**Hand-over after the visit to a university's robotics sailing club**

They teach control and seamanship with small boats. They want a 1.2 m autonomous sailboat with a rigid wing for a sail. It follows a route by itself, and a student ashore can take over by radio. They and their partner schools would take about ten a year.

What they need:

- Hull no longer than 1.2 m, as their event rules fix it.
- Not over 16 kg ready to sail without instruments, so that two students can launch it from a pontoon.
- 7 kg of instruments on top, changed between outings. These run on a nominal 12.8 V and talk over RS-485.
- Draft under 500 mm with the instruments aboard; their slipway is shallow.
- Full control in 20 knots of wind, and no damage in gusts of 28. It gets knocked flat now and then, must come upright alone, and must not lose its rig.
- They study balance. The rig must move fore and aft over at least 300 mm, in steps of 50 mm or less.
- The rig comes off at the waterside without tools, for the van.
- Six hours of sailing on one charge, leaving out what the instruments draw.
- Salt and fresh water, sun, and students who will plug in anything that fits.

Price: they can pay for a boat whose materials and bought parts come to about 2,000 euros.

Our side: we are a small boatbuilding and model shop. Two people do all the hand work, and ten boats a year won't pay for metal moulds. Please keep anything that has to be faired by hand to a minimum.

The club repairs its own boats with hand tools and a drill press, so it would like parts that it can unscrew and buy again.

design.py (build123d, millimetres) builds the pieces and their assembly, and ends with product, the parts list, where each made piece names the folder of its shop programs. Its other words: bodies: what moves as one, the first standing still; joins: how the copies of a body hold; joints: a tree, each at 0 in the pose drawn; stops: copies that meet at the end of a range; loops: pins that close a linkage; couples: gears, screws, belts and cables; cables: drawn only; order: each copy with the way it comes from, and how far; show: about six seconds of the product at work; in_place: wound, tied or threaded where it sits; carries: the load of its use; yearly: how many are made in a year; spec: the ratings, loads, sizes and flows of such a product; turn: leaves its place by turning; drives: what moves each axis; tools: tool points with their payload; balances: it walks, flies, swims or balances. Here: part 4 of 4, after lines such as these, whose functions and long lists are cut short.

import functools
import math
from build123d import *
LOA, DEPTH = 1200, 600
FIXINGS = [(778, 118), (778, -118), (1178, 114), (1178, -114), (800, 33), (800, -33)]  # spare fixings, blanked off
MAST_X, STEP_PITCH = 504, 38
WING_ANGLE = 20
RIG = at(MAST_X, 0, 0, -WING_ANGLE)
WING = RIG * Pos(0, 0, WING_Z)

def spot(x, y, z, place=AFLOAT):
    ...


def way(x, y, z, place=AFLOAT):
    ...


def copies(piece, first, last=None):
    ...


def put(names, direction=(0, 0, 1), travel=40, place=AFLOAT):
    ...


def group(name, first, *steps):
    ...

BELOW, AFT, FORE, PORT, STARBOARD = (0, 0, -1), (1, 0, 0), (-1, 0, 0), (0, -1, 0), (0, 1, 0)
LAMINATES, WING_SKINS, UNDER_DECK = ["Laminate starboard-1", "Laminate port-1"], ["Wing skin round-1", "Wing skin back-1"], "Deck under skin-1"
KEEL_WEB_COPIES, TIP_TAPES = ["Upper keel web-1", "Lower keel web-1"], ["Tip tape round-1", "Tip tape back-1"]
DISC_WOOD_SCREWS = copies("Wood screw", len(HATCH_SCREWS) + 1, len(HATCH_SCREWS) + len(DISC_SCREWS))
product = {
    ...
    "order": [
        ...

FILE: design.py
        *[put([f"Block-{k}", f"Sheave-{k}"]) for k in range(1, 5)],
        put(copies("Pivot sleeve", 2)), put(["Swing block-1", "Swing sheave-1"]), put(copies("Pivot washer", 3, 4)),
        put(["Bow block-1", *copies("Bow sheave", 2)]),
        put([*copies("Block screw", 8), *copies("Bow block screw", 2), *copies("Pivot screw", 2), *copies("Fixing screw", len(FIXINGS))]),
        group("rudder", "Rudder blade-1", put("Rudder stock-1", travel=180), put(copies("Blade pin", 2), FORE, 45)),
        put("@rudder", BELOW, 200),
        group("linkage", "Pushrod-1", put("Pushrod nut-1", FORE), put("Pushrod nut-2", AFT), put(["Link socket-1", "Link ball-1"], FORE), put(["Link socket-2", "Link ball-2"], AFT),
              put(["Servo arm-1", "Tiller-1"], BELOW), put(copies("Link screw", 2)), put(copies("Link nut", 2), BELOW)),
        put("@linkage"),
        put("Arm screw-1"), put("Tiller bolt-1", FORE, 26), put("Tiller nut-1", AFT, 10), put("Tiller screw-1", STARBOARD, 10),
        group("lid", "Hatch lid-1", put("Hatch O ring-1", BELOW)),
        put("@lid"),
        group("peg", "Stop peg-1", put("Peg O ring-1", BELOW, 20)),
        put("@peg"),
        group("wing", "Wing-1", put("Mast-1", STARBOARD, place=RIG), put("Channel strip-1", STARBOARD, place=RIG), put("Root rib-1", BELOW, 60),
              put(WING_SKINS[0], PORT, 50, RIG), put(WING_SKINS[1], STARBOARD, place=RIG), put("Tip cap-1"), put(TIP_TAPES[0], PORT, 50, RIG), put(TIP_TAPES[1], STARBOARD, place=RIG),
              {"put": ["Edge tape fore-1", "Edge tape aft-1"], "in_place": "wound"}, {"put": ["Telltale tab fore-1", "Telltale tab aft-1"], "in_place": "wound"}),  # folded round the edges and stuck
        group("rig", "Mast pin-1", put("Magnet-1", BELOW), put("Hub-1", travel=110), put("Hub dowel-1", AFT, place=RIG),
              put("Disc bottom-1", travel=80), put("Disc core-1", travel=80), put("Disc top-1", travel=80),
              put([*copies("Hub screw", 4), *DISC_WOOD_SCREWS, *copies("Wing dowel", 2)]), put(copies("Pin guide", 2), BELOW), put("@wing", travel=100)),
        # The rig drops into its step with the round face aft, and is turned to lock it; the stop pins, pushed in by hand, then keep it from turning back
        {**put("@rig", travel=170), "turn": {"at": spot(MAST_X, 0, 0), "axis": way(0, 0, 1), "angle": WING_ANGLE + 90}},
        *[put([f"Stop pin-{k}", f"Stop pin ring-{k}"]) for k in (1, 2)],
    ],
    "show": [
        {"move": {"wing": -25, "rudder": -30}, "seconds": 1},
        {"move": {"wing": WING_ANGLE - 90, "rudder": -12}, "seconds": 1},
        {"move": {"wing": 2 * WING_ANGLE - 180, "rudder": -20}, "seconds": 1.5},
        {"move": {"wing": 2 * WING_ANGLE - 170, "rudder": 0}, "seconds": 0.7},
        {"move": {"wing": 0, "rudder": 30}, "seconds": 1.8},
        {"move": {"rudder": 0}, "seconds": 0.5},
    ],
    "carries": [{"on": ["Shelf-1"], "newtons": 70}],
    "spec": {
        "size": [LOA, 350, None],
        "grams": 16000,  # in racing trim, without payload
        "volts": 12.8,
        "loads": [{"on": "Mast-1", "newtons": 50, "way": way(0, -1, 0, RIG), "at": spot(0, 0, 400, WING)}, {"joint": "wing", "newton_metres": 1.6}, {"joint": "rudder", "newton_metres": 0.8}],  # in a gust and in a wave
    },
}
